**Background**

Packing lines that fill and seal cartons often end with people stacking heavy cartons on pallets by hand. We build such lines and need a floor-standing palletizing robot arm, complete with its carton gripper, to take cartons from the conveyor and stack them on pallets beside it.

**Goals**

- Handle sealed cartons of up to 400 N, from 450 by 320 mm to 600 by 400 mm. They stand tight against each other on the pallet.
- Carry 60 kg at the tool face, gripper included.
- Stack ten cartons a minute across a quarter turn, at full reach.
- Serve carton centres from 1,050 to 2,000 mm from the turning axis, with carton tops from 250 to 1,750 mm above the floor.
- Turn through at least 300°. Set cartons down at any heading, and keep them level throughout.
- On a mains failure or emergency stop, stop under control and keep hold of the carton. A failure in the lifting drive must not let the arm fall.

**Constraints**

- Anchored floor area: at most 1,000 by 1,350 mm.
- Mass: at most 1,000 kg, for the customers' one-tonne hoists.
- Tool face to ISO 9409-1-125-6-M10, as customers also fit their own grippers.
- Supplies: three-phase 400 V from our separate control cabinet, and air at 6 bar through a G1/4 port.
- Indoors, two shifts a day, in carton dust, inside the line's fence. Routine wear parts are changed on site.
- 150 robots a year, in the middle of the price range.
- We are a medium-sized machine builder with the usual cutting, forming, welding, machining and painting. Foundries, forges, moulders, extruders, gear makers and jobbing machine shops are within reach, as are the trade's catalogue parts.

# The design

I start with the load. A 400 N carton and a 16 kg gripper make about 57 kg, and the tool face must carry 60, so I work with 600 N there. The cartons stand tight, which leaves only their tops free. A clamp or fork would need a gap beside each one, so the gripper uses suction.

**Much travel from two short slides**

A jointed arm with a reducer at shoulder and elbow is the obvious layout. At 2,000 mm the payload alone puts 600 × 2.0 = 1.2 kN m on the shoulder, held all day, and both joints must run together to move a carton level. A ram on a column avoids that, but it must draw back 950 mm and stick out behind, and the whole ram rides up and down 1,500 mm.

I choose a pantograph. Its foot D rides on a horizontal slide and its foot A on a vertical one. With links of 240 and 300 mm against 1,440 and 1,800, the wrist stands at 6D − 5A. Reach and height are then separate, and the payload's weight asks no force of the reach drive.

The brief needs 950/6 = 158 mm of reach slide and 1,500/5 = 300 mm of lift slide. I give them 220 and 360. The tool axis then works from 948 to 2,268 mm, and the cup lips from 175 to 1,975 mm above the floor. A ratio of four would need 500 mm of lift slide and a taller housing. A ratio of ten would put 9 × 600 = 5.4 kN of payload on the lift screw and magnify all play nine- or tenfold.

Two parallelograms, with 25 mm rods and a triangle at the elbow, keep the wrist level without a motor.

**What each axis asks**

*Lift.* The payload gives 5 × 600 = 3.0 kN at the slide. With the arm's own weight I estimate 5.65 kN at worst. A 15 N m servo through 24 and 40 teeth puts 25 N m on a 40 × 20 ball screw: 2π × 25 × 0.9/0.020 = 7.1 kN. At 2,500 rpm the slide runs at 500 mm/s and the wrist at 2.5 m/s. On the way down the lift's amplifier holds the wrist to half of that, which shortens a fall.

*Reach.* About 100 kg at the wrist, at 10 m/s², asks 100 × 10 × 6 = 6 kN. The same motor and pulleys on a 40 × 16 screw give 8.8 kN and 2.4 m/s at the wrist.

*Waist.* A 10 N m servo, a 30 to 56 tooth belt and a 69:1 hollow reducer give 10 × 1.87 × 69 = 1,290 N m before losses, so the reducer's 980 N m is the limit. A quarter turn out and back, 1.6 s each way in a 6 s cycle, asks an estimated 870 N m RMS.

*Wrist.* A 40 kg carton of 600 by 400 has 40 × (0.6² + 0.4²)/12 = 1.7 kg m². Turning it 90° in 1 s takes about 11 N m, and the axis, with its 89:1 reducer, is rated at 90.

**Keeping the arm up**

Two 15 mm belts drive the lift screw, and either holds the arm alone. A brake test at each start should find a broken one. The motor has a 20 N m brake, and a 32 N m brake sits on the screw itself. The loaded arm turns the screw with 5,650 × 0.020/2π = 18 N m at most. An encoder on the screw is compared with the motor's, and closes the screw brake if they part.

No brake helps if the ball nut loses its balls. A 25 mm safety nut therefore sits on its flange, under the same eight screws. Its thread runs free in the ball track and bears on it only then. One turn, about 2 mm deep, takes 5,650/(π × 39 × 2) = 23 MPa.

The rear upright leans back by up to about 36° when the arm is drawn in, so the rear plate has a 290 mm slot. The lift screw and motor stand in a tower beside it, and the reach motor lies in the other.

**Links and pivots**

The front upright is pinned only at its ends, so it mainly carries push and pull, and an 80 × 120 × 4 tube suits it. The forearm bends most at the elbow: 600 N × 1.5 m = 900 N m. Its 4 mm strips lie about 120 mm apart and carry 7.5 kN each. Where the bottom one has a 24 mm hole, that is 7,500/(68 × 4) = 28 MPa. The hole's edge sees up to three times that, 84 MPa against S235's yield of 235. The arm's own weight, hard stops and weld fatigue have still to be worked out.

Since the wrist magnifies play, the six main pivots have pairs of preloaded 32007 taper roller bearings on 35 mm pins of 42CrMo4. Lip seals and grease nipples deal with the carton dust.

**A waist that carries tilt and cables**

A sealed four-point slewing ring with a 400 mm raceway takes weight and tilt. If the reducer were also bolted rigidly to the pedestal, its bearings would fight the ring. A 3 mm flex plate ties its slow flange down: stiff in turning, soft otherwise.

All twelve lines pass through the reducer's 60 mm bore. Slip rings for four servos, encoders and air would cost more and wear. A loop of at least 1.05 m in the pedestal takes the 165° each way at 165/1.05 = 157° a metre, on cable rated for 180. The wrist's lines climb the rear upright in a conduit.

**Making 150 a year**

Castings would suit the frame and links in larger numbers. At 150 a year I prefer laser-cut plate and sawn tube, welded, with no patterns to pay for. Welding distorts, so rail seats, block seats, fork faces and bearing bores are cut afterwards.

This shapes the frame. Its front bulkhead is bolted and dowelled on, so that a boring mill can reach the lift rail seats through the open front, and the seats run out into notches. Hubs, pins and sleeves are turned. The gripper uses aluminium profile: three chambers with twenty 40 mm cups each.

**Building and servicing it**

The pedestal goes under the frame first, with the slewing ring on it, then the reducer and flex plate through its open foot. Then come the base, lift rails, waist drive, reach rails, front bulkhead, slides and reach screw. The linkage is pinned in next, followed by the lift screw, gripper, cables and covers.

To change the waist belt, the lines part at two plugs on the turntable, and the slotted guard slides off. The reach screw has no brake of its own, so a screw through its pulley locks the slide before its belt comes off.

**Checked against the brief**

The release waits for the buyer's answer on how far the arm may fall, for changes to the end stops, and for the sums and tests still open here.

- Payload of 60 kg: met by drive ratings, 5.65 of 7.1 kN in lift and 6 of 8.8 in reach; the structure is to be load-tested.
- Cartons: with its length along the chambers, every size covers all sixty cups, 409 by 302 mm. Wider chambers, with cups across 420 mm, would leave only forty on the smallest carton, and the outer rows could touch a neighbour on the pallet. Forty give an estimated 1.5 kN of suction against 1.15 kN needed in the fastest swing. That is 1.3 times the need, where the trade asks about twice for cardboard. Sixty give 1.5 × 60/40 = 2.25 kN, or 1.96 times. To be tested.
- Ten a minute: to be tested, with the descent at half speed. 870 of 980 N m is a thin margin, to be recalculated from weighed parts. Two swings take 3.2 s, and 1.5 m down and up 1.5/1.25 + 1.5/2.5 = 1.8 s. That leaves 1.0 s for speeding up, gripping and release, so the full cycle must be worked out first.
- Reach and height: met, 948 to 2,268 mm for 1,050 to 2,000, and 175 to 1,975 mm for 250 to 1,750.
- Turn and heading: met, 330° for 300°, and 360°. Level: met in geometry by the parallelograms; play and sag are to be tested.
- Controlled stop with the carton held: the valve stays open and the 24 V is buffered; to be tested. The ejectors hold only while air flows, so the air store for a mains failure has to be sized.
- Arm must not fall: missed in part. One broken belt drops nothing. If both go, the tool falls an estimated 30 mm from rest, inside the fence. At the drive's full speed down it would fall up to 0.9 m, and the tower has no room for a stronger screw brake, so the lift's amplifier holds the tool to half speed on its way down. That cuts the 0.9 m to 0.9/4 = 0.23 m, or about 0.3 with the brake's delay, and the buyer must be asked whether this and the 30 mm may stay. The safety nut catches the slide if the balls fail; the ball nut still needs inspection.
- Floor area: met, 840 by 1,200 mm of 1,000 by 1,350. The waist's end stop loads the four M20 anchors most: about 2 × 1,250 J/0.033 m = 76 kN at a radius of 0.303 m, or 9 kN of shear on each.
- Mass: met on my budget of 790 kg, and still met a tenth over, at 869 of 1,000 kg.
- Tool face, 400 V and air port: met, with six M10 on 125 mm, 400 V servos and a G1/4 inlet.
- Dust and two-shift life: to be tested.
- On-site wear parts: provided for; times to be tested.
- Price: not costed.

Three matters remain. The slides' buffers are rated for full speed, but only just: an estimated 770 of 800 J in reach and 1,160 of 1,250 in lift. Weighed parts must confirm this, or larger buffers go in. And if both slides overrun together, reach out and lift down, links meet before the buffers are spent. The front reach buffer and the lower lift buffer must move inwards; (2,268 − 2,000)/6 and (1,975 − 1,750)/5 give 45 mm to spare at each. And the frame needs a large boring mill, which probably means a jobbing shop.

design.py (build123d, millimetres) builds the pieces and their assembly, and ends with product, the parts list, where each made piece names the folder of its shop programs. Part 1 of 5:

FILE: design.py
"""Four-axis pantograph palletizer with a suction gripper.

The arm points to -x. Plates are drawn flat on XY, round pieces about Z.
A and D are the pins on the lift and reach slides, B the short link's pin on the rear upright,
C the forearm's tail, E the elbow and F the wrist pin.
"""
from collections import defaultdict, namedtuple
from math import acos, atan2, cos, hypot, pi, radians, sin, sqrt, tan

from build123d import *


X, Y, Z = Vector(1, 0, 0), Vector(0, 1, 0), Vector(0, 0, 1)
BOTH = (1, -1)  # far side, near side
LOW = (Align.CENTER, Align.CENTER, Align.MIN)
HIGH = (Align.CENTER, Align.CENTER, Align.MAX)
PITCH = {3: 0.5, 4: 0.7, 5: 0.8, 6: 1, 8: 1.25, 10: 1.5, 12: 1.75, 16: 2, 20: 2.5}
CLEAR = {3: 3.4, 4: 4.5, 5: 5.5, 6: 6.6, 8: 9, 10: 11, 12: 13.5, 16: 17.5, 20: 22}
SUNK_HEAD = 13.44  # ISO 10642 M6
G14, G14_PITCH = 13.157, 1.337  # ISO 228 G1/4


def circle(diameter, count, first=0.0, about=(0, 0)):
    """Points evenly spaced on a bolt circle."""
    turns = [radians(first + 360 * k / count) for k in range(count)]
    return [(about[0] + diameter / 2 * cos(t), about[1] + diameter / 2 * sin(t)) for t in turns]


def corners(dx, dy, about=(0, 0)):
    """The four corners of a hole pattern dx by dy."""
    return [(about[0] + i * dx / 2, about[1] + j * dy / 2) for i in BOTH for j in BOTH]


def row(pitch, count, middle=0.0):
    """Places evenly spaced about a middle."""
    return [middle + pitch * (k - (count - 1) / 2) for k in range(count)]


# ---- Pantograph
RATIO = 6
AB, CE = 240, 300  # AB
DE, EF = (RATIO - 1) * AB, (RATIO - 1) * CE
LEAN, RISE = 7.5, 4.5  # uprights from plumb, forearm from level
A_X, D_Z = 178, 775
UP = Vector(sin(radians(LEAN)), 0, cos(radians(LEAN)))
FORE = Vector(-cos(radians(RISE)), 0, sin(radians(RISE)))
D = Vector(A_X + AB * UP.X + CE * FORE.X, 0, D_Z)
E = D + UP * DE
B, C, F = D - FORE * CE, E - FORE * CE, E + FORE * EF
A = B - UP * AB
TOP_LEVER, REAR_LEVER = (-115, 180), (250, 80)  # levelling pins from E, in x and z
WAIST_RANGE, REACH_RANGE, LIFT_RANGE, WRIST_RANGE = (-165, 165), (-110, 110), (-45, 315), (-180, 180)

# ---- Base and pedestal
BASE_L, BASE_W, BASE_T = 840, 1200, 20
BASE_WINDOWS = [(0, 360), (315, 90), (-315, 90)]  # middle and width
BASE_WINDOW_L = 800
DECK_W, DECK_T = 880, 10
ANCHORS = corners(640, 1040)
JACKS = [(390, s * 560) for s in BOTH]
FOOT_Z, FOOT_SIDE, FOOT_CORNER, FOOT_T, FOOT_BORE = BASE_T + DECK_T, 570, 65, 25, 490
FOOT_BOLTS = corners(450, 450)
SHELL_Z, SHELL_D, SHELL_T, SHELL_H, SHELL_SEAM = FOOT_Z + FOOT_T, 520, 8, 152, 0.2  # seam in degrees
RIB_W, RIB_T = 22, 8
BOX_ANGLE, BOX_SIDE, BOX_WALL, BOX_FROM, BOX_L, BOX_WINDOW = 113, 120, 4, 243, 42, 28  # window in degrees
PANEL_SIDE, PANEL_T = 130, 5
SOCKETS, SOCKET_HOLES, SOCKET_CUT = (-35, 35), (32, 83), (35, 65)  # Han 10B bulkhead housing
HATCH_ANGLE, HATCH_WINDOW, HATCH_H, HATCH_T = 45, 45, 100, 2  # hand hole to the waist's cables and bolts, its width in degrees
HATCH_ARC, HATCH_LID_H, HATCH_HOLE, HATCH_SCREWS = 54, 120, 7, corners(49, 80)  # degrees round the shell, and height
TOP_Z, TOP_T, TOP_BORE, SEAT = SHELL_Z + SHELL_H, 25, 372, 2  # SEAT: depth of every milled seat
TOOLING_D = 5.5  # holes that hold a plate on the mill
LEAD_IN, TIGHT = 0.8, 0.02  # chamfer of bored holes; interference of bearing seats

# ---- Waist
RING_Z = TOP_Z + TOP_T - SEAT
RING_OD, RING_ID, RING_RACE, RING_H, RING_STEP = 493, 307, 400, 70, 10
RING_OUTER_CIRCLE, RING_INNER_CIRCLE, RING_SUNK = 457, 343, 17  # the ring is drilled and counterbored to order
RING_OUTER_BOLTS, RING_INNER_BOLTS = circle(RING_OUTER_CIRCLE, 16, 11.25), circle(RING_INNER_CIRCLE, 16, 11.25)
SPACER_T, REDUCER_RATIO = 20, 69
REDUCER_Z = TOP_Z + SPACER_T
REDUCER_OD, REDUCER_BODY, REDUCER_OUT, REDUCER_SPIGOT, REDUCER_SHAFT, REDUCER_BORE = 230, 186, 170, 160, 85, 60
REDUCER_H, REDUCER_FLANGE = 73, 20
REDUCER_CASE_BOLTS, REDUCER_OUT_BOLTS = circle(210, 12, 15), circle(130, 8, 22.5)
FLEX_D, FLEX_T, FLEX_BORE, FLEX_WINDOW = 448, 3, 76, 80
FLEX_BOLTS, FLEX_WINDOWS = circle(418, 8, 22.5), circle(300, 8)
ACCESS_HOLES = [circle(RING_OUTER_CIRCLE, 1, angle)[0] for angle in (135, 180)]  # one or the other comes over each of the ring's outer bolts
STOP_ANGLE, STOP_R, STOP_H, STOP_T, STOP_W = 39, 306, 80, 30, 44  # the lug meets its buffer 0.4 degrees past the range
STOP_MITRE, STOP_Z = 12, TOP_Z - 3  # its flanks lie square to the buffer in mid-stroke
EAR_R, EAR_W, WAIST_SWITCH_R = 385, 192, 375  # the switch sees the ear's edge just before that
# At full reach, load and speed the waist carries 1,250 J. Squeezed by 33 mm, its buffer swells to 67 x 113 at the belly, and the gap is 68 high
WAIST_BUFFER_R, WAIST_BUFFER_Z, WAIST_BUFFER = 303, 264, (85, 110, 50)
CRADLE_W, CRADLE_T, CRADLE_DROP, CRADLE_NOTCH, CRADLE_GAP = 102, 25, 29, (44, 52), WAIST_BUFFER[1] + 0.4
CRADLE_IN, CRADLE_PEGS = 4.5, [(s * 35, 0) for s in BOTH]  # the lug's path curves, so the notch lies further in than the buffer
TABLE_Z, TABLE_T = RING_Z + RING_H - SEAT, 20
FLOOR_Z = TABLE_Z + TABLE_T
WAIST_MOTOR, WAIST_TEETH = (0, 205.3), (30, 56)
STOOL_H, STOOL_T, STOOL_L, STOOL_Y = 50, 12, 190, (142, 268)
STOOL_BOLTS = corners(160, 80, (0, sum(STOOL_Y) / 2))
STOOL_PULLS = [(s * 38, FLOOR_Z + STOOL_H + STOOL_T / 2) for s in BOTH]  # x and z of the screws that tighten the belt
GUARD, GUARD_T, GUARD_SLOT, GUARD_POSTS, PILLAR_H = (196, 250), 4, 56, corners(170, 120), 70
GUARD_Z = FLOOR_Z + PILLAR_H

# ---- Turning frame
TOWER_IN, TOWER_OUT, SIDE_T = 147, 274, 8
REAR_X, REAR_T, REAR_SLOT_Z = 310, 20, 525
FRAME_BACK, TABLE_FRONT, TABLE_CORNER = REAR_X + REAR_T, -322, 32
DRIVE_T, FAR_DECK_T, TOWER_Z = 15, 25, 1085
FRONT_X, FRONT_Z, MID_X, MID_T, MID_Z, MID_THREAD = -390, (400, 665, 925), 18, 30, (460, 530), 16
# The front bulkhead is bolted on, so that the frame's front is open while the guides' seats are cut
FACE_W, FACE_T, FACE_Z, FACE_GAP = 292, 20, (385, 618), 108
FACE_X = FRONT_X + DRIVE_T - SEAT
FRONT_BOLTS, FRONT_DOWELS = [(s * 76, z) for s in BOTH for z in (455, 530, 605)], [(s * 108, 490) for s in BOTH]
FRONT_TIES = {1: (430, 640, 770), -1: (430, 640)}  # heights of the screws through each side plate
SIDE_TOP = TOWER_Z - 5
SIDE_OUTLINE = [(TABLE_FRONT, FLOOR_Z), (FRAME_BACK - TABLE_CORNER, FLOOR_Z), (FRAME_BACK, FLOOR_Z + 45), (FRAME_BACK, SIDE_TOP),
                (-55, SIDE_TOP), (FRONT_X - 5, FRONT_Z[2]), (FRONT_X - 5, 375)]
SLINGS, SLING_HOLE, SLING_D, SLING_T = [(-275, 935), (100, 1115)], 28, 64, 5  # for 3.25 t shackles, each side of the centre of gravity
SIDE_WINDOWS = [(-178, 525, 290, 290), (155, 525, 250, 290)]  # middle x and z, width, height
WEB_Y, WEB_T, WEB_TOE, WEB_BACK, ARCH_W, ARCH_H = 128, 10, -250, 140, 200, 140
BAR_W, BAR_T = 56, 25
LIFT_DECK_FRONT, FAR_DECK_FRONT = -72, 125
DECK_GUSSET_L, DECK_GUSSET_H, DECK_GUSSET_T, DECK_GUSSET_TOE = 205, 190, 12, 50
EYES = [(x, 167) for x in (238, 312)]  # they only screw the covers down; the robot is slung by the side plates, with the covers off
POST_D, POST_SPIGOT = 26, 12
PEG_D, PEG_H = 16, 4.5  # on posts and pads: a cover hangs on these when its screws are out

# ---- Slides
RAIL_W, RAIL_H, RAIL_PITCH, GUIDE_H = 34, 29, 80, 55  # size 35, tapped from below
BLOCK_W, BLOCK_L, BLOCK_HOLES = 70, 112, 50
REACH_RAIL_L, REACH_RAIL_Y, REACH_RAIL_Z = 520, 112, 620
REACH_RAIL_X = FACE_X + FACE_T + REACH_RAIL_L / 2
REACH_RAIL_HOLES = row(RAIL_PITCH, 7)
BAR_Z = REACH_RAIL_Z + SEAT - BAR_T
LIFT_RAIL_L, LIFT_RAIL_Y, LIFT_RAIL_Z = 710, 205, 690
LIFT_RAIL_HOLES = row(RAIL_PITCH, 8)
LIFT_SEAT_Z, RUN_OUT_W = (374, 1004), 43  # the seats run out into notches, 56 mm short of turntable and deck: room for a 100 mm quill
REACH_BLOCKS, LIFT_BLOCKS = (-82, 36), (-47, 128)  # from D and from A
SEAT_PLAY = 1  # in the width of a guide's seat; rails and the near blocks are pushed against one flank
SLIDE_Z, SLIDE_T, SLIDE_X, SLIDE_W = REACH_RAIL_Z + GUIDE_H - SEAT, 25, (-135, 85), 300
SLIDE_NOTCHES = [(62, 156), (-115, 100)]  # x and width: room for pin A's lugs and forks, and for the short link
BRACKET_X, BRACKET_T, BRACKET_W, BRACKET_DROP = -101, 25, 144, 125
GUSSET_Y, GUSSET_T, GUSSET_L, GUSSET_H, GUSSET_TOE = 52, 10, 130, 185, 5
PIVOT_FOOT_L, PIVOT_FOOT_W, PIVOT_FOOT_T, PIVOT_BOLTS, PIVOT_DOWELS = 170, 64, 15, 68, 45
LIFT_T, LIFT_W, LIFT_Z, LIFT_BRIDGE, LIFT_GAP = 25, 530, (-105, 186), -30, 300
LIFT_DIP, LIFT_DIP_Y, DOUBLER_Y = -55, -70, (-160, 130)  # the anchor lugs pass through the dip in the bridge
CABLE_NOTCH = (58, 12)  # clears the cables on the floor
LIFT_X = REAR_X + 2 * SEAT - GUIDE_H - LIFT_T
LIFT_LUG_Y, LIFT_LUG_T, LIFT_LUG_R = 30, 15, 54
SHELF_Z, SHELF_T, SHELF_W = 42, 25, 98
SHELF_GUSSET_L, SHELF_GUSSET_H, SHELF_GUSSET_T = 95, 110, 8
SHELF_GUSSET_LAP, SHELF_GUSSET_TAIL = 20, (34, 77)  # down the shelf's edge; the tail's width, and its depth below the shelf's top
# At full speed and load, with the arm's weight behind it, the reach slide brings up to 770 J to a buffer and the lift slide 1,160 J.
# Wherever the other slide stands in its range, each has room for its buffer's whole stroke: 3 + 25 mm and 3.5 + 38 mm
REACH_BUFFER_SIZE, LIFT_BUFFER_SIZE, REACH_BUFFER_Z = (80, 71), (90, 90), 498
LIFT_BUFFER, STRIKER_W, STRIKER_T, STRIKER_RIB_T = (172, LIFT_RAIL_Y), 90, 20, 15
OVERTRAVEL = 2  # past its range a slide's edge trips a switch, which takes the drive's push off the buffer
REACH_SWITCHES = [(round(D.X + BRACKET_X + edge - end + s * OVERTRAVEL), 560) for edge, end, s in zip((0, BRACKET_T), REACH_RANGE[::-1], (-1, 1))]
LIFT_SWITCHES = [(y, round(A.Z + edge + end + s * OVERTRAVEL)) for y, edge, end, s in zip((150, 252), LIFT_Z, LIFT_RANGE, (-1, 1))]
SWITCH_L, SWITCH_GAP = 85, 2

# ---- Screw drives; w is measured from the pulley's side of the plate that carries a drive
SCREW_D, REACH_LEAD, LIFT_LEAD, SCREW_TEETH = 40, 16, 20, (24, 40)
DRIVE_Y = 208
REACH_SCREW, REACH_MOTOR = (0, 590), (DRIVE_Y, 853)  # y, z
LIFT_SCREW, LIFT_MOTOR = (165, -DRIVE_Y), (6, -DRIVE_Y)  # x, y
NUT_D, NUT_FLANGE, NUT_FLATS, NUT_FLANGE_T, NUT_L = 63, 93, 70, 14, 93  # DIN 69051 form B
NUT_BORE = NUT_D + 1  # a nut finds its place on the screw before it is tightened
SAFETY_T = 25  # the lift's safety nut has more than one turn of thread
NUT_SEAT, HOUSING_SEAT = 96, 134  # faced square to the guides
REACH_SCREW_L = 420  # so short that its tail needs no bearing: it would whirl at six times its speed
NUT_BOLTS = [p for first in (15, 45, -15, -45) for p in circle(78, 2, first)]
HOUSING_FLANGE, HOUSING_FLANGE_T, HOUSING_PILOT, HOUSING_L, HOUSING_BORE = 130, 10, 96, 26, 54
HOUSING_BOLTS, HOUSING_CAP_BOLTS = circle(114, 6), circle(76, 4, 45)
SERVICE_LOCK = circle(76, 4)  # an M6 screw through the pulley into the cap holds a slide while its belt is off
THRUST = (30, 62, 16)  # 7206: bore, outside, width
THRUST_W = -21
HOUSING_CAP_D, HOUSING_CAP_T, HOUSING_CAP_W = 94, 6, THRUST_W + 2 * THRUST[2]
STEADY = (25, 52, 15)  # 6205
STEADY_D, STEADY_T, STEADY_AT, STEADY_FLOAT, STEADY_BOLTS = 128, 22, 5, 2, circle(112, 3, 30)  # the brake's diameter and bolt circle
BRAKE_H, BRAKE_BORE, BRAKE_COLLAR = 56, 30, 50
SLINGER_D, SLINGER_BORE, SLINGER_T, SLINGER_SKIRT = 62, 38, 6, 6
SLINGER_Z = FLOOR_Z + STEADY_T + BRAKE_H + SLINGER_SKIRT + 2
ENCODER_D, ENCODER_H, ENCODER_BORE, ENCODER_TETHER = 40, 24, 10, (LIFT_SCREW[0] + 80, LIFT_SCREW[1])
BELT_PITCH, BELT_W, BELT_T, BELT_GAP = 8, 30, 2.5, 1  # HTD 8M; the lift has two belts of half the width, and either holds the arm alone
PULLEY_W, PULLEY_HUB, PULLEY_AT, WAIST_PULLEY_Z = 38, 10, 19, FLOOR_Z + 8
TENSION = 6  # length of the motors' slots
JACK_W, JACK_T, JACK_H, JACK_AT, JACK_GAP = 24, 10, 32, 22, 5  # the lug whose screw pushes a slide's motor along them
Servo = namedtuple("Servo", "flange flange_t spigot circle screw shaft shaft_l key length rotor_d rotor_l")
SLIDE_SERVO = Servo(130, 14, 110, 145, 8, 22, 57, 6, 290, 70, 110)
WAIST_SERVO = SLIDE_SERVO._replace(length=255, rotor_l=100)
WRIST_SERVO = Servo(60, 8, 50, 70, 5, 14, 30, 5, 120, 30, 45)

# ---- Pivots
FORK_IN, FORK_T, FORK_W = 60, 15, 100
FORK_OUT = FORK_IN + FORK_T
FORK_CUT, FORK_LAND, FORK_RUN_OUT = 1.5, 28, 10  # both faces are milled after welding, from one edge to so far past the pin
CUT_IN, CUT_OUT = FORK_IN + FORK_CUT, FORK_OUT - FORK_CUT
PIN_D, PIN_HEAD, HEAD_T, PIN_SHORT, FIT = 35, 46, 5, 1.5, 0.02
CAP_SCREWS = [(0, s * 10) for s in BOTH]
HUB_D, HUB_L, HUB_BORE, HUB_SHOULDER, WELD_GAP = 85, 110, 54, 28, 0.2
TAPER, SEAL, BALL, ROD_BALL = (35, 62, 18), (45, 62, 7), (35, 62, 14), (20, 42, 12)  # 32007, lip seal, 6007, 6004
SHIM_T = 1  # a pack of 0.2 to 1.8 mm behind each spacer, made up to the measured fork in steps of 0.1
STACK_PLAY, CLEVIS_PLAY = 0.05, 0.1  # left each side of a stack; less than 1 kN from the pin's cap closes it
SPACER_L = CUT_IN - HUB_SHOULDER - TAPER[2] - SHIM_T - STACK_PLAY
SLEEVE_D, SLEEVE_PLAY = 43, 1  # a sleeve's collar is so much smaller than the hub's neck
ROD_Y, OUTER_D, OUTER_L = 112, 78, 56
OUTER_SHOULDER = ROD_Y - CUT_OUT - STACK_PLAY - SPACER_L - SHIM_T - BALL[2]
OUTER_FLOAT = 2  # the near block locates pin D; in the far one the bearings slide so far each way
OUTER_END = ROD_Y + OUTER_SHOULDER + BALL[2]
ROD_D, ROD_WALL, EYE_D, EYE_FLAT = 25, 3, 64, 28
ROD_SPACER_D, ROD_SPACER_T, ROD_HEAD, ROD_HEAD_T = 26, 4, 30, 4
EYE_W = 2 * ROD_BALL[2] + ROD_SPACER_T
ROD_STACK = EYE_W + 2 * ROD_SPACER_T
CLEVIS, CLEVIS_T, CLEVIS_R, LUG_R, ANCHOR_KNEE = ROD_STACK + 2 * CLEVIS_PLAY, 6, 24, 52, 155

# ---- Links
TUBE_WALL, TUBE_R, FRONT_DEPTH, REAR_DEPTH = 4, 8, 80, 60
# The tubes end low enough to clear the forearm while the reach buffer gives its whole stroke
FRONT_TUBE, REAR_TUBE, TUBE_MITRE = (190, DE - 185), (AB + 110, AB + DE - 170), 45
FRONT_FORK_L, TAIL_FORK_L, HEEL_FORK_L = 300, 240, AB + 250
LINK_Y, LINK_T, LINK_R, LINK_WAIST = 35, 10, 52, 66
ARM_W, ARM_T, ARM_R, ARM_BEND = 100, 4, 52, 6
ARM_OUTLINE = [(-EF, 0, ARM_R), (CE, 0, ARM_R), (-350, 90, ARM_BEND + ARM_T)]
CONDUIT_D, CLIP_H = 30, 22
REAR_CLIPS, ARM_CLIP, CLIP_TAB = (640, 1180), 150, 28
TIES = (390, 730, 1070)  # along the top rod; from the first the conduit bows freely to the wrist

# ---- Wrist and gripper
TOOL_AHEAD, WRIST_FRONT, WRIST_BACK, WRIST_UNDER, WRIST_FLOOR_T = 180, 240, 110, 57, 15
STUD_D = 36
HAND_OD, HAND_L, HAND_OUT, HAND_PROUD, HAND_RATIO = 110, 50, 84, 7, 89  # cycloidal reducer
HAND_CASE_BOLTS, HAND_OUT_BOLTS = circle(100, 8, 22.5), circle(64, 6, 30)
FLANGE_D, FLANGE_T, FLANGE_RECESS, FLANGE_RECESS_T = 160, 20, 80, 6  # ISO 9409-1-125-6-M10
FLANGE_BOLTS, FLANGE_DOWEL, FLANGE_SUNK = circle(125, 6, 30), (62.5, 0), 12.5
TOOL = F - X * TOOL_AHEAD - Z * (WRIST_UNDER + HAND_L + HAND_PROUD - SEAT + FLANGE_T)
HOOD_T, HOOD_W, HOOD_H, HOOD_R, HOOD_DEPTH, HOOD_SKIRT = 1.5, 113.8, 210, 30, 100, 25
HOOD_SCREWS, VALVE_SCREWS = [(s * 42, WRIST_FLOOR_T / 2) for s in BOTH], [(0, 85), (0, 155)]
ELBOW_AT, ELBOW_THREAD = (205, 36), 25  # conduit elbow: up the hood's near side, and back from its bend
HOOD_NUTS, CLINCH_HOLE = [(82, 24), (127, 78)], 6.4  # measured likewise; each side is screwed to its cheek
CHEEK_SCREWS = [(back + HOOD_T - WRIST_FRONT, up - WRIST_UNDER) for up, back in HOOD_NUTS]
GRIP_PLATE, GRIP_PLATE_T, GRIP_WINDOW, GRIP_WINDOW_X = (390, 310), 10, (56, 130), 143
BEAM, BEAM_SLOT, CROSS_L, CROSS_X, LONG_Y, BEAM_CAP_T = 40, 8.2, 320, 175, 140, 4  # the long beams clear the chambers' screws
LONG_L = 2 * CROSS_X + BEAM
CHAMBER_L, CHAMBER_W, CHAMBER_H, CHAMBER_WALL, CHAMBER_FLOOR = 410, 84, 56, 4, 9  # the floor takes the cups' threads
CHAMBER_RIB, RIB_DEPTH, RIB_THREAD = 20, 24, 16  # under the top, so that the fixing threads stay blind
CHAMBERS = row(110, 3)  # all cups lie within the smallest carton's width of 320
CUPS = [(x, s * 21) for s in BOTH for x in row(41, 10)]
CUP_D, CUP_H, STEM_H = 40, 40, 14
END_T, GASKET_T, END_SCREWS = 8, 1.5, corners(CHAMBER_W - 14, CHAMBER_H - 14)
GASKET_FITTED = 0.8 * GASKET_T
EJECTOR_X, GAUGE_X, MANIFOLD = 20, -90, (130, -116)
MANIFOLD_SCREWS = [(MANIFOLD[0] + s * 22, MANIFOLD[1]) for s in BOTH]
SENSOR_BOX, SENSOR_BOX_AT = (110, 30, 22), (35, -112)
SENSOR_BOX_SCREWS = [(x, 0) for x in (-40, 20)]
# Two light sensors look down between the chambers, at opposite corners of the carton
SENSOR_Y, SENSOR_L, SENSOR_DROP = CHAMBERS[2] / 2, 55, 45
SENSOR_ARM, SENSOR_ARM_W, SENSOR_ARM_T = 35, 22, 10

# ---- Covers
COVER_Y, COVER_T, COVER_R, BEVEL, SLOT_Y, COVER_SEAM = 290, 2, 2.5, 45, 145, 0.5
COVER_SLIT = 0.7 * COVER_T  # each side of a mitre, where the punch passes
COVER_OUTLINE = [(-465, 385), (-325, 240), (310, 240), (420, 395), (420, 1040), (365, 1195), (70, 1195), (-465, 945)]
COVER_TOP, FRONT_SILL, REAR_SILL = COVER_OUTLINE[5][1], 770, 620
STRAP_Z, STRAP_L, STRAP_W, STRAP_T, STRAP_Y = (687, 540), 80, 30, 6, 25
KNOB = (-5, 520)
LOUVRE_L, LOUVRE_W, LOUVRE_H, LOUVRE_X, LOUVRES = 210, 20, 8, KNOB[0], row(48, 3, 415)

# ---- Electrics
CASE, CASE_AT, CASE_WALL, CASE_LID_H, CASE_BOSS_H = (160, 120, 62), (-200, 485), 4, 13, 5  # the board's sealed case
CASE_SCREWS, LID_SCREWS = corners(176, 80), corners(148, 108)
BOARD, BOARD_T, BOARD_AT, BOARD_HOLES = (120, 60), 1.6, (0, 15), corners(112, 52)
# Plugs with screw flanges, 3.5 mm pitch, for 0.14 to 1.5 mm2; no two have the same number of poles
HEADERS, HEADER_PITCH, HEADER_H = {"Cabinet": (-12, 22), "Switches": (0, -22), "Wrist": (36, 22), "Brake": (-43, -22)}, 3.5, 7
SWITCH_NAMES = ("Reach front", "Waist", "Lift low", "Lift high", "Reach rear")
GLANDS = {"Cabinet": (-12, 46), "Wrist": (36, 46), "Brake": (-60, 22), **{name: (x, 22) for name, x in zip(SWITCH_NAMES, row(20, 5))}}  # along and out
GLAND_L = {12: 22, 16: 25}
JUNCTION, JUNCTION_SIZE = (195, 850), (80, 120, 56)
JUNCTION_SCREWS = [(-s * 22, s * 70) for s in BOTH]
EARTH_AT = (-308, 480)
# All lines through the waist part at two plugs on the turntable, so that a new waist belt passes over their hoods
PLUG_R, PLUG_ANGLE, PLUG, PLUG_SCREWS, PLUG_FOOT = 195, 16, (93, 43), corners(105, 45), 8  # size 16B surface housing
PLUG_BASE_H, PLUG_HOOD_H, PLUG_NOSE, PLUG_IN, PLUG_OUT = 66, 76, 70, 120, 36  # the last two: heights of the glands
PLUG_WAYS = [*circle(24, 6), (0, 0)]
BORE_WAYS = [*circle(REDUCER_BORE - 18, 10, -36), *circle(14, 2)]  # where the lines lie in both grommets, and in the reducer's tube
WaistLine = namedtuple("WaistLine", "d side way_in way_out")  # its plug, and its ways in the glands of hood and socket
WAIST_LINES = {"wrist encoder": WaistLine(7, -1, 2, 0), "lift encoder": WaistLine(7, -1, 1, 2), "wrist power": WaistLine(8, -1, 6, 5),
               "air": WaistLine(10, -1, 0, 4), "cabinet": WaistLine(10, -1, 5, 1), "lift power": WaistLine(11, -1, 4, 3),
               "waist power": WaistLine(11, 1, 0, 1), "waist encoder": WaistLine(7, 1, 2, 0), "reach encoder": WaistLine(7, 1, 4, 4),
               "earth": WaistLine(6, 1, 3, 2), "screw encoder": WaistLine(6, -1, 3, 6), "reach power": WaistLine(11, 1, 1, 5)}
SADDLES, SADDLE_SCREWS, SADDLE_H = [(-60, -172), (297, 0)], [(0, s * 36) for s in BOTH], 14  # hold the cables that run along the floor
GROMMET_HOLE, GROMMET_T, GROMMET_FLANGE, GROMMET_CIRCLE = 70, 12, 5, 86
GROMMET_SCREWS = circle(GROMMET_CIRCLE, 3)
# The lines' loop in the pedestal: the shortest has 1.05 m between the grommets, so 157 degrees a metre of twist, and the 11 mm cables bend at 10 diameters
SLACK_Z, SLACK_SWING, SLACK_BEND, SLACK_SWEEP = 85, 45, 110, 190
SLACK_END, SLACK_BRACKET, SLACK_BRACKET_T = (2 * (SLACK_BEND - SLACK_SWEEP), 20), 110, 6
LOOP_Z = 460  # the bottom of the conduit's loop


# ---------------------------------------------------------------- Features that many pieces share

def holes(points, d):
    """Round holes in the sketch being built."""
    with Locations(*points):
        Circle(d / 2, mode=Mode.SUBTRACT)


def tangents(circles):
    """The straight runs of a band round circles (x, y, r), listed anticlockwise."""
    runs = []
    for (x0, y0, r0), (x1, y1, r1) in zip(circles, [*circles[1:], circles[0]]):
        a = atan2(y1 - y0, x1 - x0) - acos((r0 - r1) / hypot(x1 - x0, y1 - y0))
        runs.append((Vector(x0 + r0 * cos(a), y0 + r0 * sin(a)), Vector(x1 + r1 * cos(a), y1 + r1 * sin(a))))
    return runs


def hull(*circles):
    """The face inside that band; a circle of no radius is a corner."""
    runs = tangents(circles)
    with BuildSketch() as face:
        with BuildLine():
            for (start, end), (after, _) in zip(runs, [*runs[1:], runs[0]]):
                Line(start, end)
                if (after - end).length > 1e-6:
                    TangentArc(end, after, tangent=end - start)
        make_face()
    return face.sketch


def half_profile(profile):
    """Points (r, z) from corners (diameter, z); a third number chamfers that corner."""
    points = []
    for k, (d, z, *cut) in enumerate(profile):
        here = Vector(d / 2, z)
        beside = [Vector(p[0] / 2, p[1]) for p in (profile[k - 1], profile[(k + 1) % len(profile)])]
        points += [here + (p - here).normalized() * cut[0] for p in beside] if cut else [here]
    return points


def turned(profile):
    """Revolves such corners about Z."""
    with BuildSketch(Plane.XZ) as section:
        Polygon(*half_profile(profile), align=None)
    revolve(section.sketch, Axis.Z)


def sleeve(inner, outer, z0, z1, edge=0.0):
    """The profile of a plain ring, with all edges broken by edge."""
    return [(d, z, edge) if edge else (d, z) for d, z in ((inner, z0), (outer, z0), (outer, z1), (inner, z1))]


def face_at(point, normal, across=None):
    """A place whose z looks along normal."""
    return Location(Plane(origin=point, x_dir=across or (Y if abs(normal.X) > 0.9 else X), z_dir=normal))


def bore(places, d, depth):
    """Flat-bottomed holes that go in against the z of each place."""
    with Locations(*places):
        Cylinder(d / 2, depth, align=HIGH, mode=Mode.SUBTRACT)


def blind_tap(places, d, depth):
    """Threads of that depth, drilled three pitches deeper."""
    core = round(d - PITCH[d], 1)
    bore(places, d, depth)
    bore(places, core, depth + 3 * PITCH[d])
    with Locations(*[p * Pos(0, 0, -depth - 3 * PITCH[d]) for p in places]):
        Cone(0, core / 2, 0.3 * core, align=HIGH, mode=Mode.SUBTRACT)


def on(points, z):
    """Places at points of a level face."""
    return [Pos(x, y, z) for x, y in points]


def under(points, z):
    """The same on a face that looks down."""
    return [Pos(x, y, z) * Rot(180, 0, 0) for x, y in points]


def lead_in(points, d, z, down=False):
    """Chamfers the mouths of bores in a level face."""
    with Locations(*(under if down else on)(points, z)):
        Cone(d / 2 - LEAD_IN, d / 2 + LEAD_IN, 2 * LEAD_IN, align=HIGH, mode=Mode.SUBTRACT)


def sink(points, z):
    """Countersunk holes for ISO 10642 M6."""
    with Locations(*on(points, z)):
        CounterSinkHole(CLEAR[6] / 2, SUNK_HEAD / 2, counter_sink_angle=90)


Flange = namedtuple("Flange", "angle radius start end face length")  # face lies beyond a bend that runs from x = start to end


def fold(edge, flanges, t):
    """Bends flanges up, one after another, from an edge: a place with x along it and y out of the sheet."""
    for f in flanges:
        here = Plane(edge)
        with BuildSketch(edge * Rot(90, 0, 0)) as section:
            Polygon((f.start, 0), (f.end, 0), (f.end, t), (f.start, t), align=None)
        revolve(section.sketch, Axis(here.from_local_coords((0, 0, t + f.radius)), here.x_dir), f.angle)
        edge = edge * Pos(0, 0, t + f.radius) * Rot(f.angle, 0, 0) * Pos(0, 0, -t - f.radius)
        extrude(edge * f.face, t, dir=Plane(edge).z_dir)
        edge = edge * Pos(0, f.length, 0)


def flap(points, drilled=(), d=0.0):
    """The flat face of a flange."""
    with BuildSketch() as face:
        Polygon(*points, align=None)
        if drilled:
            holes(drilled, d)
    return face.sketch


def motor_slots(about, turn):
    """Slots for a slide motor's spigot and screws, so that its belt can be tightened."""
    with Locations(about):
        SlotCenterToCenter(TENSION, SLIDE_SERVO.spigot + 1, rotation=turn, mode=Mode.SUBTRACT)
    with Locations(*circle(SLIDE_SERVO.circle, 4, 45, about)):
        SlotCenterToCenter(TENSION, CLEAR[8], rotation=turn, mode=Mode.SUBTRACT)


def moved(points, by):
    return [(x + by[0], y + by[1]) for x, y in points]


# ---------------------------------------------------------------- Base and pedestal

def make_base_frame():
    with BuildPart() as part:
        with BuildSketch():
            RectangleRounded(BASE_L, BASE_W, 10)
            for x, width in BASE_WINDOWS:
                with Locations((x, 0)):
                    RectangleRounded(width, BASE_WINDOW_L, 30, mode=Mode.SUBTRACT)
            holes(ANCHORS, CLEAR[20])
            holes(FOOT_BOLTS, 16)
            holes(JACKS, 20)
        extrude(amount=BASE_T)
    return part.part


def make_base_deck():
    with BuildPart() as part:
        with BuildSketch():
            Rectangle(BASE_L, DECK_W)
            holes(FOOT_BOLTS, CLEAR[20])
        extrude(amount=DECK_T)
    return part.part


SLACK_SCREWS = circle(GROMMET_CIRCLE, 3, SLACK_SWING)  # the grommet is turned with the bundle, which then lies untwisted


def make_cable_bracket():
    """Holds the fixed end of the cables' loop; its x points up."""
    with BuildPart() as part:
        with BuildSketch():
            Rectangle(SLACK_BRACKET, SLACK_BRACKET)
            holes([(0, 0)], GROMMET_HOLE)
            holes(SLACK_SCREWS, 5)
        extrude(amount=SLACK_BRACKET_T)
    return part.part


def make_foot_flange():
    with BuildPart() as part:
        with BuildSketch() as plan:
            Rectangle(FOOT_SIDE, FOOT_SIDE)
            chamfer(plan.vertices(), FOOT_CORNER)
            holes([(0, 0)], FOOT_BORE)
            holes(FOOT_BOLTS, CLEAR[16])
        extrude(amount=FOOT_T)
    return part.part


SHELL_WINDOWS = [(BOX_ANGLE, BOX_WINDOW, BOX_SIDE + WELD_GAP), (HATCH_ANGLE, HATCH_WINDOW, HATCH_H)]


def hatch_screws(radius, angle, z):
    """Places round the hand hole, whose middle lies at that angle and height."""
    return [Rot(0, 0, angle + turn) * face_at((radius, 0, z + up), X) for turn, up in HATCH_SCREWS]


def make_pedestal_shell():
    """Rolled from a strip, with its seam on +x."""
    with BuildPart() as part:
        with BuildSketch(Plane.XZ):
            with Locations(((SHELL_D - SHELL_T) / 2, SHELL_H / 2)):
                Rectangle(SHELL_T, SHELL_H)
        revolve(axis=Axis.Z, revolution_arc=360 - SHELL_SEAM)
        for angle, arc, height in SHELL_WINDOWS:
            with BuildSketch(Rot(0, 0, angle - arc / 2) * Location(Plane.XZ)):
                with Locations((SHELL_D / 2, SHELL_H / 2)):
                    Rectangle(4 * SHELL_T, height)
            revolve(axis=Axis.Z, revolution_arc=arc, mode=Mode.SUBTRACT)
        bore(hatch_screws(SHELL_D / 2, HATCH_ANGLE, SHELL_H / 2), 6, 2 * SHELL_T)
    return part.part


def make_hand_hole_lid():
    """Rolled to the shell, from +x on."""
    with BuildPart() as part:
        with BuildSketch(Plane.XZ):
            with Locations(((SHELL_D + HATCH_T) / 2, HATCH_LID_H / 2)):
                Rectangle(HATCH_T, HATCH_LID_H)
        revolve(axis=Axis.Z, revolution_arc=HATCH_ARC)
        bore(hatch_screws(SHELL_D / 2 + HATCH_T, HATCH_ARC / 2, HATCH_LID_H / 2), HATCH_HOLE, 2 * HATCH_T)
    return part.part


def make_pedestal_rib():
    with BuildPart() as part:
        with BuildSketch():
            Polygon((0, 0), (RIB_W, 0), (RIB_W, SHELL_H - RIB_W / 2), (RIB_W / 2, SHELL_H), (0, SHELL_H), align=None)
        extrude(amount=RIB_T)
    return part.part


def box_section(w, h, wall, r):
    with BuildSketch() as section:
        RectangleRounded(w, h, r)
        RectangleRounded(w - 2 * wall, h - 2 * wall, r - wall, mode=Mode.SUBTRACT)
    return section.sketch


def make_connector_box():
    with BuildPart() as part:
        extrude(box_section(BOX_SIDE, BOX_SIDE, BOX_WALL, TUBE_R), BOX_L)
    return part.part


def make_connector_plate():
    with BuildPart() as part:
        with BuildSketch():
            RectangleRounded(PANEL_SIDE, PANEL_SIDE, 10)
            for x in SOCKETS:
                with Locations((x, 0)):
                    RectangleRounded(*SOCKET_CUT, 3, mode=Mode.SUBTRACT)
                holes(corners(*SOCKET_HOLES, (x, 0)), 4)
            holes([(0, 0)], G14)
        extrude(amount=PANEL_T)
    return part.part


TOP_TOOLING, TOP_PILOT, TOP_SEAT = circle(386, 4, 45), RING_RACE + 1.8, 2 * EAR_R + EAR_W


def stop_plan(play=0.0):
    """The stop lug seen from above; x points away from the waist."""
    flare = STOP_T / 2 * tan(radians(STOP_MITRE))
    return [(i * (STOP_T + play) / 2, j * ((STOP_W + play) / 2 + i * flare)) for i, j in ((-1, -1), (1, -1), (1, 1), (-1, 1))]


def make_pedestal_top():
    """Its raised rim centres the slewing ring, its bore opens the way to the ring's inner bolts, and its ear takes the stop lug."""
    with BuildPart() as part:
        with BuildSketch():
            Circle(SHELL_D / 2)
            with Locations(Rot(0, 0, STOP_ANGLE)):
                Rectangle(EAR_R, EAR_W, align=(Align.MIN, Align.CENTER))
            with Locations(Rot(0, 0, STOP_ANGLE) * Pos(STOP_R, 0)):
                Polygon(*stop_plan(WELD_GAP), align=None, mode=Mode.SUBTRACT)
            holes([(0, 0)], TOP_BORE)
            holes(RING_OUTER_BOLTS, 16)
            holes(FLEX_BOLTS, 10)
            holes(TOP_TOOLING, TOOLING_D)
        extrude(amount=TOP_T)
        with BuildSketch(Plane.XY.offset(TOP_T)):
            Circle(TOP_SEAT / 2)
            holes([(0, 0)], TOP_PILOT)
        extrude(amount=-SEAT, mode=Mode.SUBTRACT)
    return part.part


def make_stop_lug():
    """Goes through the pedestal's top and is welded on both sides."""
    with BuildPart() as part:
        with BuildSketch():
            Polygon(*stop_plan(), align=None)
        extrude(amount=STOP_H)
    return part.part


def make_flex_plate():
    """Stiff in turning and soft otherwise: the reducer gives the torque, and the slewing ring alone takes weight and tilt."""
    with BuildPart() as part:
        with BuildSketch():
            Circle(FLEX_D / 2)
            holes([(0, 0)], FLEX_BORE)
            holes(FLEX_WINDOWS, FLEX_WINDOW)  # each of the ring's inner bolts comes over one as the frame turns
            holes(REDUCER_OUT_BOLTS, CLEAR[12])
            holes(FLEX_BOLTS, CLEAR[10] + 1)
        extrude(amount=FLEX_T)
    return part.part


def make_reducer_spacer():
    with BuildPart() as part:
        with BuildSketch():
            Circle(REDUCER_OUT / 2)
            holes([(0, 0)], FLEX_BORE)
            holes(REDUCER_OUT_BOLTS, CLEAR[12])
        extrude(amount=SPACER_T)
    return part.part


# ---------------------------------------------------------------- Turning frame

TABLE_TOOLING, TABLE_RECESS, TABLE_PILOT = corners(540, 240), RING_RACE - 1.8, REDUCER_SPIGOT + 0.05
WAIST_SWITCH = circle(2 * WAIST_SWITCH_R, 1, STOP_ANGLE + 180)
PLUGS = {s: Rot(0, 0, 180 - s * PLUG_ANGLE) * Pos(PLUG_R, 0, FLOOR_Z) for s in BOTH}
TABLE_M5 = [*[tuple((at * Pos(p)).position)[:2] for at in PLUGS.values() for p in PLUG_SCREWS], *[p for at in SADDLES for p in moved(SADDLE_SCREWS, at)]]


def make_turntable():
    """The seat in its underside centres it on the slewing ring, and its bore centres the reducer."""
    half = TOWER_OUT + SIDE_T
    with BuildPart() as part:
        with BuildSketch() as plan:
            Polygon((TABLE_FRONT, -half), (FRAME_BACK, -half), (FRAME_BACK, half), (TABLE_FRONT, half), align=None)
            chamfer(plan.vertices().group_by(Axis.X)[-1], TABLE_CORNER)
            holes([(0, 0)], TABLE_PILOT)
            holes(ACCESS_HOLES, 26)
            holes([LIFT_SCREW], 32)  # a jack backs the steady bearing's inner ring while the screw is pressed in
            holes(RING_INNER_BOLTS, 16)
            holes(REDUCER_CASE_BOLTS + STOOL_BOLTS, 10)
            holes([LIFT_BUFFER, *WAIST_SWITCH], 12)
            holes(moved(STEADY_BOLTS, LIFT_SCREW) + GUARD_POSTS, 6)
            holes(TABLE_M5, 5)
            holes(TABLE_TOOLING, TOOLING_D)
        extrude(amount=TABLE_T)
        bore(under([(0, 0)], 0), TABLE_RECESS, SEAT)
    return part.part


def make_buffer_cradle():
    """Two hold the waist's buffer between them; the lug comes through the notch of one and presses it against the other."""
    with BuildPart() as part:
        with BuildSketch():
            with Locations((-CRADLE_IN, -CRADLE_DROP)):
                Rectangle(CRADLE_W, CRADLE_DROP + TABLE_Z - WAIST_BUFFER_Z, align=(Align.CENTER, Align.MIN))
                Rectangle(*CRADLE_NOTCH, align=(Align.CENTER, Align.MIN), mode=Mode.SUBTRACT)
            holes(CRADLE_PEGS, 8)
        extrude(amount=CRADLE_T)
    return part.part


LIFT_RAIL_BOLTS = [(s * LIFT_RAIL_Y, LIFT_RAIL_Z + z) for s in BOTH for z in LIFT_RAIL_HOLES]
LIFT_RAIL_SEATS = [s * LIFT_RAIL_Y + SEAT_PLAY / 2 for s in BOTH]
REAR_TOOLING = [(s * 120, FLOOR_Z + 60) for s in BOTH] + [(s * 255, z) for s in BOTH for z in (640, 960)]


def make_rear_plate():
    """Drawn in y and z; the uprights lean back between its legs."""
    top, toe = TOWER_Z - DRIVE_T, TOWER_OUT + SIDE_T - TABLE_CORNER
    with BuildPart() as part:
        with BuildSketch():
            Polygon((-toe, FLOOR_Z), (toe, FLOOR_Z), (TOWER_OUT, FLOOR_Z + 45), (TOWER_OUT, top), (-TOWER_OUT, top), (-TOWER_OUT, FLOOR_Z + 45), align=None)
            with Locations((0, top)):
                RectangleRounded(2 * SLOT_Y, 2 * (top - REAR_SLOT_Z), 40, mode=Mode.SUBTRACT)
            with Locations((0, FLOOR_Z)):
                RectangleRounded(140, 160, 25, mode=Mode.SUBTRACT)  # cables pass here
            with Locations((0, TOWER_Z - FAR_DECK_T)):
                Rectangle(TOWER_OUT, FAR_DECK_T, align=(Align.MIN, Align.MIN), mode=Mode.SUBTRACT)
            for z, end in zip(LIFT_SEAT_Z, (Align.MAX, Align.MIN)):
                with Locations(*[(y, z) for y in LIFT_RAIL_SEATS]):
                    RectangleRounded(RUN_OUT_W, 100, 3, align=(Align.CENTER, end), mode=Mode.SUBTRACT)
            holes(LIFT_RAIL_BOLTS, CLEAR[8])
            holes(LIFT_SWITCHES, 12)
            holes(moved(JUNCTION_SCREWS, JUNCTION), 6)
            holes(REAR_TOOLING, TOOLING_D)
        extrude(amount=REAR_T)
        bore_seats(LIFT_RAIL_SEATS, RAIL_W + SEAT_PLAY, 0)
    return part.part


def bore_seats(middles, width, z):
    """Shallow seats along y, right across the face at z."""
    with Locations(*[(x, 0, z) for x in middles]):
        Box(width, 4000, 2 * SEAT, mode=Mode.SUBTRACT)


TIE_HOLES = [(FRONT_X + DRIVE_T / 2, z) for z in FRONT_TIES[1]]


def make_side_plate():
    ear = SLINGS[1]
    with BuildPart() as part:
        with BuildSketch():
            Polygon(*SIDE_OUTLINE, align=None)
            add(hull((ear[0] - SLING_D, SIDE_TOP, 0), (ear[0] + SLING_D, SIDE_TOP, 0), (*ear, SLING_D / 2 + 2)))
            for x, z, width, height in SIDE_WINDOWS:
                with Locations((x, z)):
                    RectangleRounded(width, height, 40, mode=Mode.SUBTRACT)
            holes([(round(D.X), D_Z)], 70)  # lets the reach pin in
            holes([KNOB], PAD_SPIGOT + WELD_GAP)
            holes(SLINGS, SLING_HOLE)
            holes(STOOL_PULLS, CLEAR[6])
            holes(TIE_HOLES, CLEAR[8])
        extrude(amount=SIDE_T)
    return part.part


def make_lifting_eye():
    """Doubles the side plate round a shackle's pin."""
    return ring(SLING_HOLE, SLING_D, SLING_T)


PAD_D, PAD_SPIGOT, PAD_H = 30, 20, COVER_Y - COVER_T - TOWER_OUT - SIDE_T
PAD_PROFILE = [(0, -SIDE_T), (PAD_SPIGOT, -SIDE_T, 0.5), (PAD_SPIGOT, 0), (PAD_D, 0), (PAD_D, PAD_H, 1),
               (PEG_D, PAD_H), (PEG_D, PAD_H + PEG_H, 0.5), (0, PAD_H + PEG_H)]


def make_cover_pad():
    with BuildPart() as part:
        turned(PAD_PROFILE)
        bore([Pos(0, 0, PAD_H + PEG_H)], 8, PEG_H + PAD_H + SIDE_T)
    return part.part


def make_frame_web():
    """The waist belt and the cables to the rear pass through its arch, those from the waist's plugs in front of its toe."""
    front = FACE_X + FACE_T
    with BuildPart() as part:
        with BuildSketch() as outline:
            Polygon((WEB_TOE, FLOOR_Z), (WEB_BACK, FLOOR_Z), (WEB_BACK, BAR_Z), (front, BAR_Z), (front, FACE_Z[0]), (WEB_TOE, FACE_Z[0]), align=None)
            fillet(outline.vertices().sort_by_distance((WEB_TOE, FACE_Z[0]))[0], 40)
            with Locations((0, FLOOR_Z)):
                RectangleRounded(ARCH_W, 2 * ARCH_H, 40, mode=Mode.SUBTRACT)
            holes(REACH_SWITCHES, 12)
            holes(moved(CASE_SCREWS, CASE_AT), 5)
            holes([EARTH_AT], 6)
        extrude(amount=WEB_T)
    return part.part


def make_rail_bar():
    with BuildPart() as part:
        with BuildSketch():
            Rectangle(BAR_W, REACH_RAIL_L)
            holes([(0, y) for y in REACH_RAIL_HOLES], CLEAR[8])
        extrude(amount=BAR_T)
        bore_seats([SEAT_PLAY / 2], RAIL_W + SEAT_PLAY, BAR_T)
    return part.part


FRONT_TOOLING, FRONT_EDGE = [(-110, 440), (110, 440), (-110, 640), (250, 720)], TOWER_OUT - WELD_GAP / 2
FRONT_EDGE_HOLES, TIE_DEPTH = [face_at((s * FRONT_EDGE, z, DRIVE_T / 2), X * s) for s in BOTH for z in FRONT_TIES[s]], 14


def make_front_flange():
    """Drawn in y and z; welded across the ends of webs and rail bars, and faced for the front bulkhead with the guides' seats."""
    with BuildPart() as part:
        with BuildSketch(Plane.XY.offset(SEAT)):
            with Locations((0, FACE_Z[0])):
                RectangleRounded(FACE_W, FACE_Z[1] - FACE_Z[0], 3, align=(Align.CENTER, Align.MIN))
            add(hull((0, REACH_BUFFER_Z, FACE_GAP / 2), (*REACH_SCREW, HOUSING_FLANGE / 2)), mode=Mode.SUBTRACT)
            holes(FRONT_BOLTS, 10)
            holes(FRONT_DOWELS, 10 - TIGHT)
        extrude(amount=FACE_T - SEAT)
    return part.part

def make_front_bulkhead():
    """Drawn in y and z; it carries the reach screw and its motor."""
    low, middle, high = FRONT_Z
    with BuildPart() as part:
        with BuildSketch():
            Polygon((-FRONT_EDGE, low), (FRONT_EDGE, low), (FRONT_EDGE, high), (140, high), (140, middle + 80), (60, middle), (-FRONT_EDGE, middle), align=None)
            with Locations(*[(s * DRIVE_Y, 535) for s in BOTH]):
                SlotOverall(190, 80, rotation=90, mode=Mode.SUBTRACT)
            holes([REACH_SCREW], HOUSING_PILOT)
            holes(moved(HOUSING_BOLTS, REACH_SCREW), 8)
            holes([(0, REACH_BUFFER_Z)], 12)
            holes(FRONT_BOLTS, CLEAR[10])
            holes(FRONT_DOWELS, 10.02)
            holes(FRONT_TOOLING, TOOLING_D)
            motor_slots(REACH_MOTOR, 90)
        extrude(amount=DRIVE_T)
        bore(under([REACH_SCREW], 0), HOUSING_SEAT, SEAT)
        lead_in([REACH_SCREW], HOUSING_PILOT, SEAT, down=True)
        blind_tap(FRONT_EDGE_HOLES, 8, TIE_DEPTH)
    return part.part


def make_middle_bulkhead():
    """Carries the rear buffer of the reach slide; the screw and the short link pass over it."""
    low, high = MID_Z
    with BuildPart() as part:
        with BuildSketch():
            with Locations((0, (low + high) / 2)):
                Rectangle(2 * WEB_Y, high - low)
        extrude(amount=MID_T)
        blind_tap(under([(0, REACH_BUFFER_Z)], 0), 12, MID_THREAD)
    return part.part


def make_lift_deck():
    with BuildPart() as part:
        with BuildSketch():
            Polygon((LIFT_DECK_FRONT, -TOWER_OUT), (FRAME_BACK, -TOWER_OUT), (FRAME_BACK, -SLOT_Y), (LIFT_DECK_FRONT, -SLOT_Y), align=None)
            holes([LIFT_SCREW], HOUSING_PILOT)
            holes(moved(HOUSING_BOLTS, LIFT_SCREW), 8)
            holes([ENCODER_TETHER], 6)
            holes([(x, -y) for x, y in EYES], POST_SPIGOT + WELD_GAP)
            motor_slots(LIFT_MOTOR, 0)
        extrude(amount=DRIVE_T)
        bore(on([LIFT_SCREW], DRIVE_T), HOUSING_SEAT, SEAT)
        lead_in([LIFT_SCREW], HOUSING_PILOT, DRIVE_T - SEAT)
    return part.part


def make_deck_gusset():
    """Ties the lift deck's inner edge to the rear plate's leg, above the anchor lugs' way; the origin lies in its upper rear corner."""
    with BuildPart() as part:
        with BuildSketch():
            Polygon((0, 0), (-DECK_GUSSET_L, 0), (-DECK_GUSSET_L, -DECK_GUSSET_TOE), (-DECK_GUSSET_TOE, -DECK_GUSSET_H), (0, -DECK_GUSSET_H), align=None)
        extrude(amount=DECK_GUSSET_T)
    return part.part


def make_far_deck():
    with BuildPart() as part:
        with BuildSketch():
            Polygon((FAR_DECK_FRONT, TOWER_IN), (FRAME_BACK, TOWER_IN), (FRAME_BACK, TOWER_OUT), (FAR_DECK_FRONT, TOWER_OUT), align=None)
            holes([LIFT_BUFFER], 12)
            holes(EYES, POST_SPIGOT + WELD_GAP)
        extrude(amount=FAR_DECK_T)
    return part.part


POST_H = COVER_TOP - COVER_T - TOWER_Z
POST_PROFILE = [(0, -10), (POST_SPIGOT, -10, 0.5), (POST_SPIGOT, 0), (POST_D, 0), (POST_D, POST_H, 1),
                (PEG_D, POST_H), (PEG_D, POST_H + PEG_H, 0.5), (0, POST_H + PEG_H)]


def make_eye_post():
    with BuildPart() as part:
        turned(POST_PROFILE)
        blind_tap([Pos(0, 0, POST_H + PEG_H)], 10, 20)
    return part.part


# ---------------------------------------------------------------- Drives

def make_tension_lug():
    with BuildPart() as part:
        with BuildSketch():
            with Locations((0, JACK_H / 2 - JACK_AT)):
                Rectangle(JACK_W, JACK_H)
            holes([(0, 0)], 6)
        extrude(amount=JACK_T)
    return part.part


PULL_HOLES, PULL_DEPTH = [face_at((x, STOOL_Y[1], STOOL_T / 2), Y) for x, _ in STOOL_PULLS], 27


def make_waist_motor_plate():
    with BuildPart() as part:
        with BuildSketch():
            with Locations((0, sum(STOOL_Y) / 2)):
                RectangleRounded(STOOL_L, STOOL_Y[1] - STOOL_Y[0], 10)
            holes([WAIST_MOTOR], WAIST_SERVO.spigot + 0.3)
            holes(circle(WAIST_SERVO.circle, 4, 45, WAIST_MOTOR), 8)
            with Locations(*STOOL_BOLTS):
                SlotCenterToCenter(TENSION, CLEAR[10], rotation=90, mode=Mode.SUBTRACT)
        extrude(amount=STOOL_T)
        bore(PULL_HOLES, 6, PULL_DEPTH)
    return part.part


def make_belt_guard():
    """Lies between the waist pulley and the cables, and holds the turning end of their loop; its slot lets it slide off them."""
    with BuildPart() as part:
        with BuildSketch():
            RectangleRounded(*GUARD, 10)
            holes([(0, 0)], GROMMET_HOLE)
            holes(GROMMET_SCREWS, 5)
            holes(GUARD_POSTS, CLEAR[6])
            Rectangle(GUARD[0], GUARD_SLOT, align=(Align.MAX, Align.CENTER), mode=Mode.SUBTRACT)
        extrude(amount=GUARD_T)
    return part.part


def make_motor_spacer():
    with BuildPart() as part:
        turned(sleeve(CLEAR[10], 25, 0, STOOL_H, 0.5))
    return part.part


def make_thrust_housing():
    """Holds a ball screw's pair of angular-contact bearings."""
    top, pilot = HOUSING_FLANGE_T, HOUSING_PILOT - 0.04
    with BuildPart() as part:
        turned([(HOUSING_BORE, -HOUSING_L, 0.5), (pilot, -HOUSING_L, 1), (pilot, 0), (HOUSING_FLANGE, 0, 0.5), (HOUSING_FLANGE, top, 1),
                (THRUST[1] - TIGHT, top, 1), (THRUST[1] - TIGHT, THRUST_W), (HOUSING_BORE, THRUST_W)])
        bore(on(HOUSING_BOLTS, top), CLEAR[8], top)
        blind_tap(on(HOUSING_CAP_BOLTS, top), 6, 12)
    return part.part


def make_thrust_cap():
    """Presses the outer rings, which stand just proud of the housing; it goes on over the tightened locknut."""
    with BuildPart() as part:
        turned(sleeve(HOUSING_BORE, HOUSING_CAP_D, 0, HOUSING_CAP_T, 0.5))
        sink(HOUSING_CAP_BOLTS, HOUSING_CAP_T)
        bore(on(SERVICE_LOCK[:1], HOUSING_CAP_T), 6, HOUSING_CAP_T)
    return part.part


def make_grease_slinger():
    """Throws what runs down the lift screw clear of the dry brake, over whose collar its skirt hangs."""
    seat, skirt = SLINGER_BORE - 2 * TIGHT, BRAKE_COLLAR + 5
    with BuildPart() as part:
        turned([(seat, 0), (skirt, 0), (skirt, -SLINGER_SKIRT), (SLINGER_D, -SLINGER_SKIRT, 0.5), (SLINGER_D, SLINGER_T, 3), (seat, SLINGER_T, 0.5)])
    return part.part


def make_steady_housing():
    """The ball bearing at the lift screw's foot floats in it, as the screw warms; its chamfer clears the frame's weld."""
    seat, floor = STEADY[1] + 0.04, STEADY_AT - STEADY_FLOAT
    with BuildPart() as part:
        turned([(SCREW_D + 4, 0, 0.5), (STEADY_D, 0, 4), (STEADY_D, STEADY_T, 1), (seat, STEADY_T, 1), (seat, floor), (SCREW_D + 4, floor)])
        bore(on(STEADY_BOLTS, STEADY_T), CLEAR[6], STEADY_T)
    return part.part


# ---------------------------------------------------------------- Slides

REACH_BLOCK_BOLTS = [p for s in BOTH for x in REACH_BLOCKS for p in corners(BLOCK_HOLES, BLOCK_HOLES, (x, s * REACH_RAIL_Y))]
LIFT_BLOCK_BOLTS = [p for s in BOTH for z in LIFT_BLOCKS for p in corners(BLOCK_HOLES, BLOCK_HOLES, (s * LIFT_RAIL_Y, z))]
SLIDE_TOOLING = corners(110, 60, (-10, 0))
LIFT_TOOLING = [(s * 100, -85) for s in BOTH] + [(s * 255, 90) for s in BOTH]
COUNTERBORE, SLIDE_SUNK, SLIDE_SEAT_W = 9, 14, BLOCK_W + 7  # the reach slide's seats run out at its edges
SLIDE_SEATS = [s * (REACH_RAIL_Y + (SLIDE_SEAT_W - BLOCK_W) / 2 - SEAT_PLAY * (s > 0)) for s in BOTH]
LIFT_BLOCK_SEATS = [LIFT_RAIL_Y, SEAT_PLAY / 2 - LIFT_RAIL_Y]


def make_reach_plate():
    """Its origin lies under pin D; the pivot blocks' seats lie over those of the rail blocks."""
    with BuildPart() as part:
        with BuildSketch():
            with Locations((sum(SLIDE_X) / 2, 0)):
                RectangleRounded(SLIDE_X[1] - SLIDE_X[0], SLIDE_W, 5)
            for (x, width), end in zip(SLIDE_NOTCHES, (Align.MIN, Align.MAX)):
                with Locations((x, 0)):
                    RectangleRounded(50, width, 4, align=(end, Align.CENTER), mode=Mode.SUBTRACT)
            holes(REACH_BLOCK_BOLTS, CLEAR[8])
            holes(corners(2 * PIVOT_BOLTS, 2 * ROD_Y), 12)
            holes(corners(2 * PIVOT_DOWELS, 2 * ROD_Y), 8 - TIGHT)
            holes(SLIDE_TOOLING, TOOLING_D)
        extrude(amount=SLIDE_T)
        bore(on(REACH_BLOCK_BOLTS, SLIDE_T), 14, SLIDE_SUNK)
        with Locations(*[(0, y, z) for y in SLIDE_SEATS for z in (0, SLIDE_T)]):
            Box(SLIDE_W * 2, SLIDE_SEAT_W, 2 * SEAT, mode=Mode.SUBTRACT)
    return part.part


def make_nut_bracket():
    """Its origin lies on the reach screw."""
    top = SLIDE_Z - REACH_SCREW[1]
    with BuildPart() as part:
        with BuildSketch() as outline:
            Polygon((-BRACKET_W / 2, -BRACKET_DROP), (BRACKET_W / 2, -BRACKET_DROP), (BRACKET_W / 2, top), (-BRACKET_W / 2, top), align=None)
            chamfer(outline.vertices().group_by(Axis.Y)[0], 20)
            holes([(0, 0)], NUT_BORE)
            holes(NUT_BOLTS, 8)
        extrude(amount=BRACKET_T)
        bore(under([(0, 0)], 0), NUT_SEAT, SEAT)
        lead_in([(0, 0)], NUT_BORE, SEAT, down=True)
    return part.part


def make_bracket_gusset():
    """Two tie the nut bracket to the reach plate, down to the buffers; the origin lies in the corner between them."""
    with BuildPart() as part:
        with BuildSketch() as outline:
            Polygon((0, 0), (0, -GUSSET_H), (GUSSET_TOE, -GUSSET_H), (GUSSET_L, -GUSSET_TOE), (GUSSET_L, 0), align=None)
            chamfer(outline.vertices().sort_by_distance((0, 0))[0], 10)  # clears the bracket's weld
        extrude(amount=GUSSET_T)
    return part.part


def make_pivot_foot():
    """Its underside is faced."""
    with BuildPart() as part:
        with BuildSketch(Plane.XY.offset(SEAT)):
            RectangleRounded(PIVOT_FOOT_L, PIVOT_FOOT_W, 3)
            holes([(s * PIVOT_BOLTS, 0) for s in BOTH], CLEAR[12])
            holes([(s * PIVOT_DOWELS, 0) for s in BOTH], 8.02)
        extrude(amount=PIVOT_FOOT_T - SEAT)
    return part.part


PIVOT_FOOT_Z = SLIDE_Z + SLIDE_T - 2 * SEAT
LUG_DROP = D_Z - PIVOT_FOOT_Z - PIVOT_FOOT_T


def make_pivot_lug():
    with BuildPart() as part:
        with BuildSketch():
            add(hull((-55, -LUG_DROP, 0), (55, -LUG_DROP, 0), (0, 0, LUG_R)))
            holes([(0, 0)], OUTER_D + WELD_GAP)
        extrude(amount=CLEVIS_T)
    return part.part
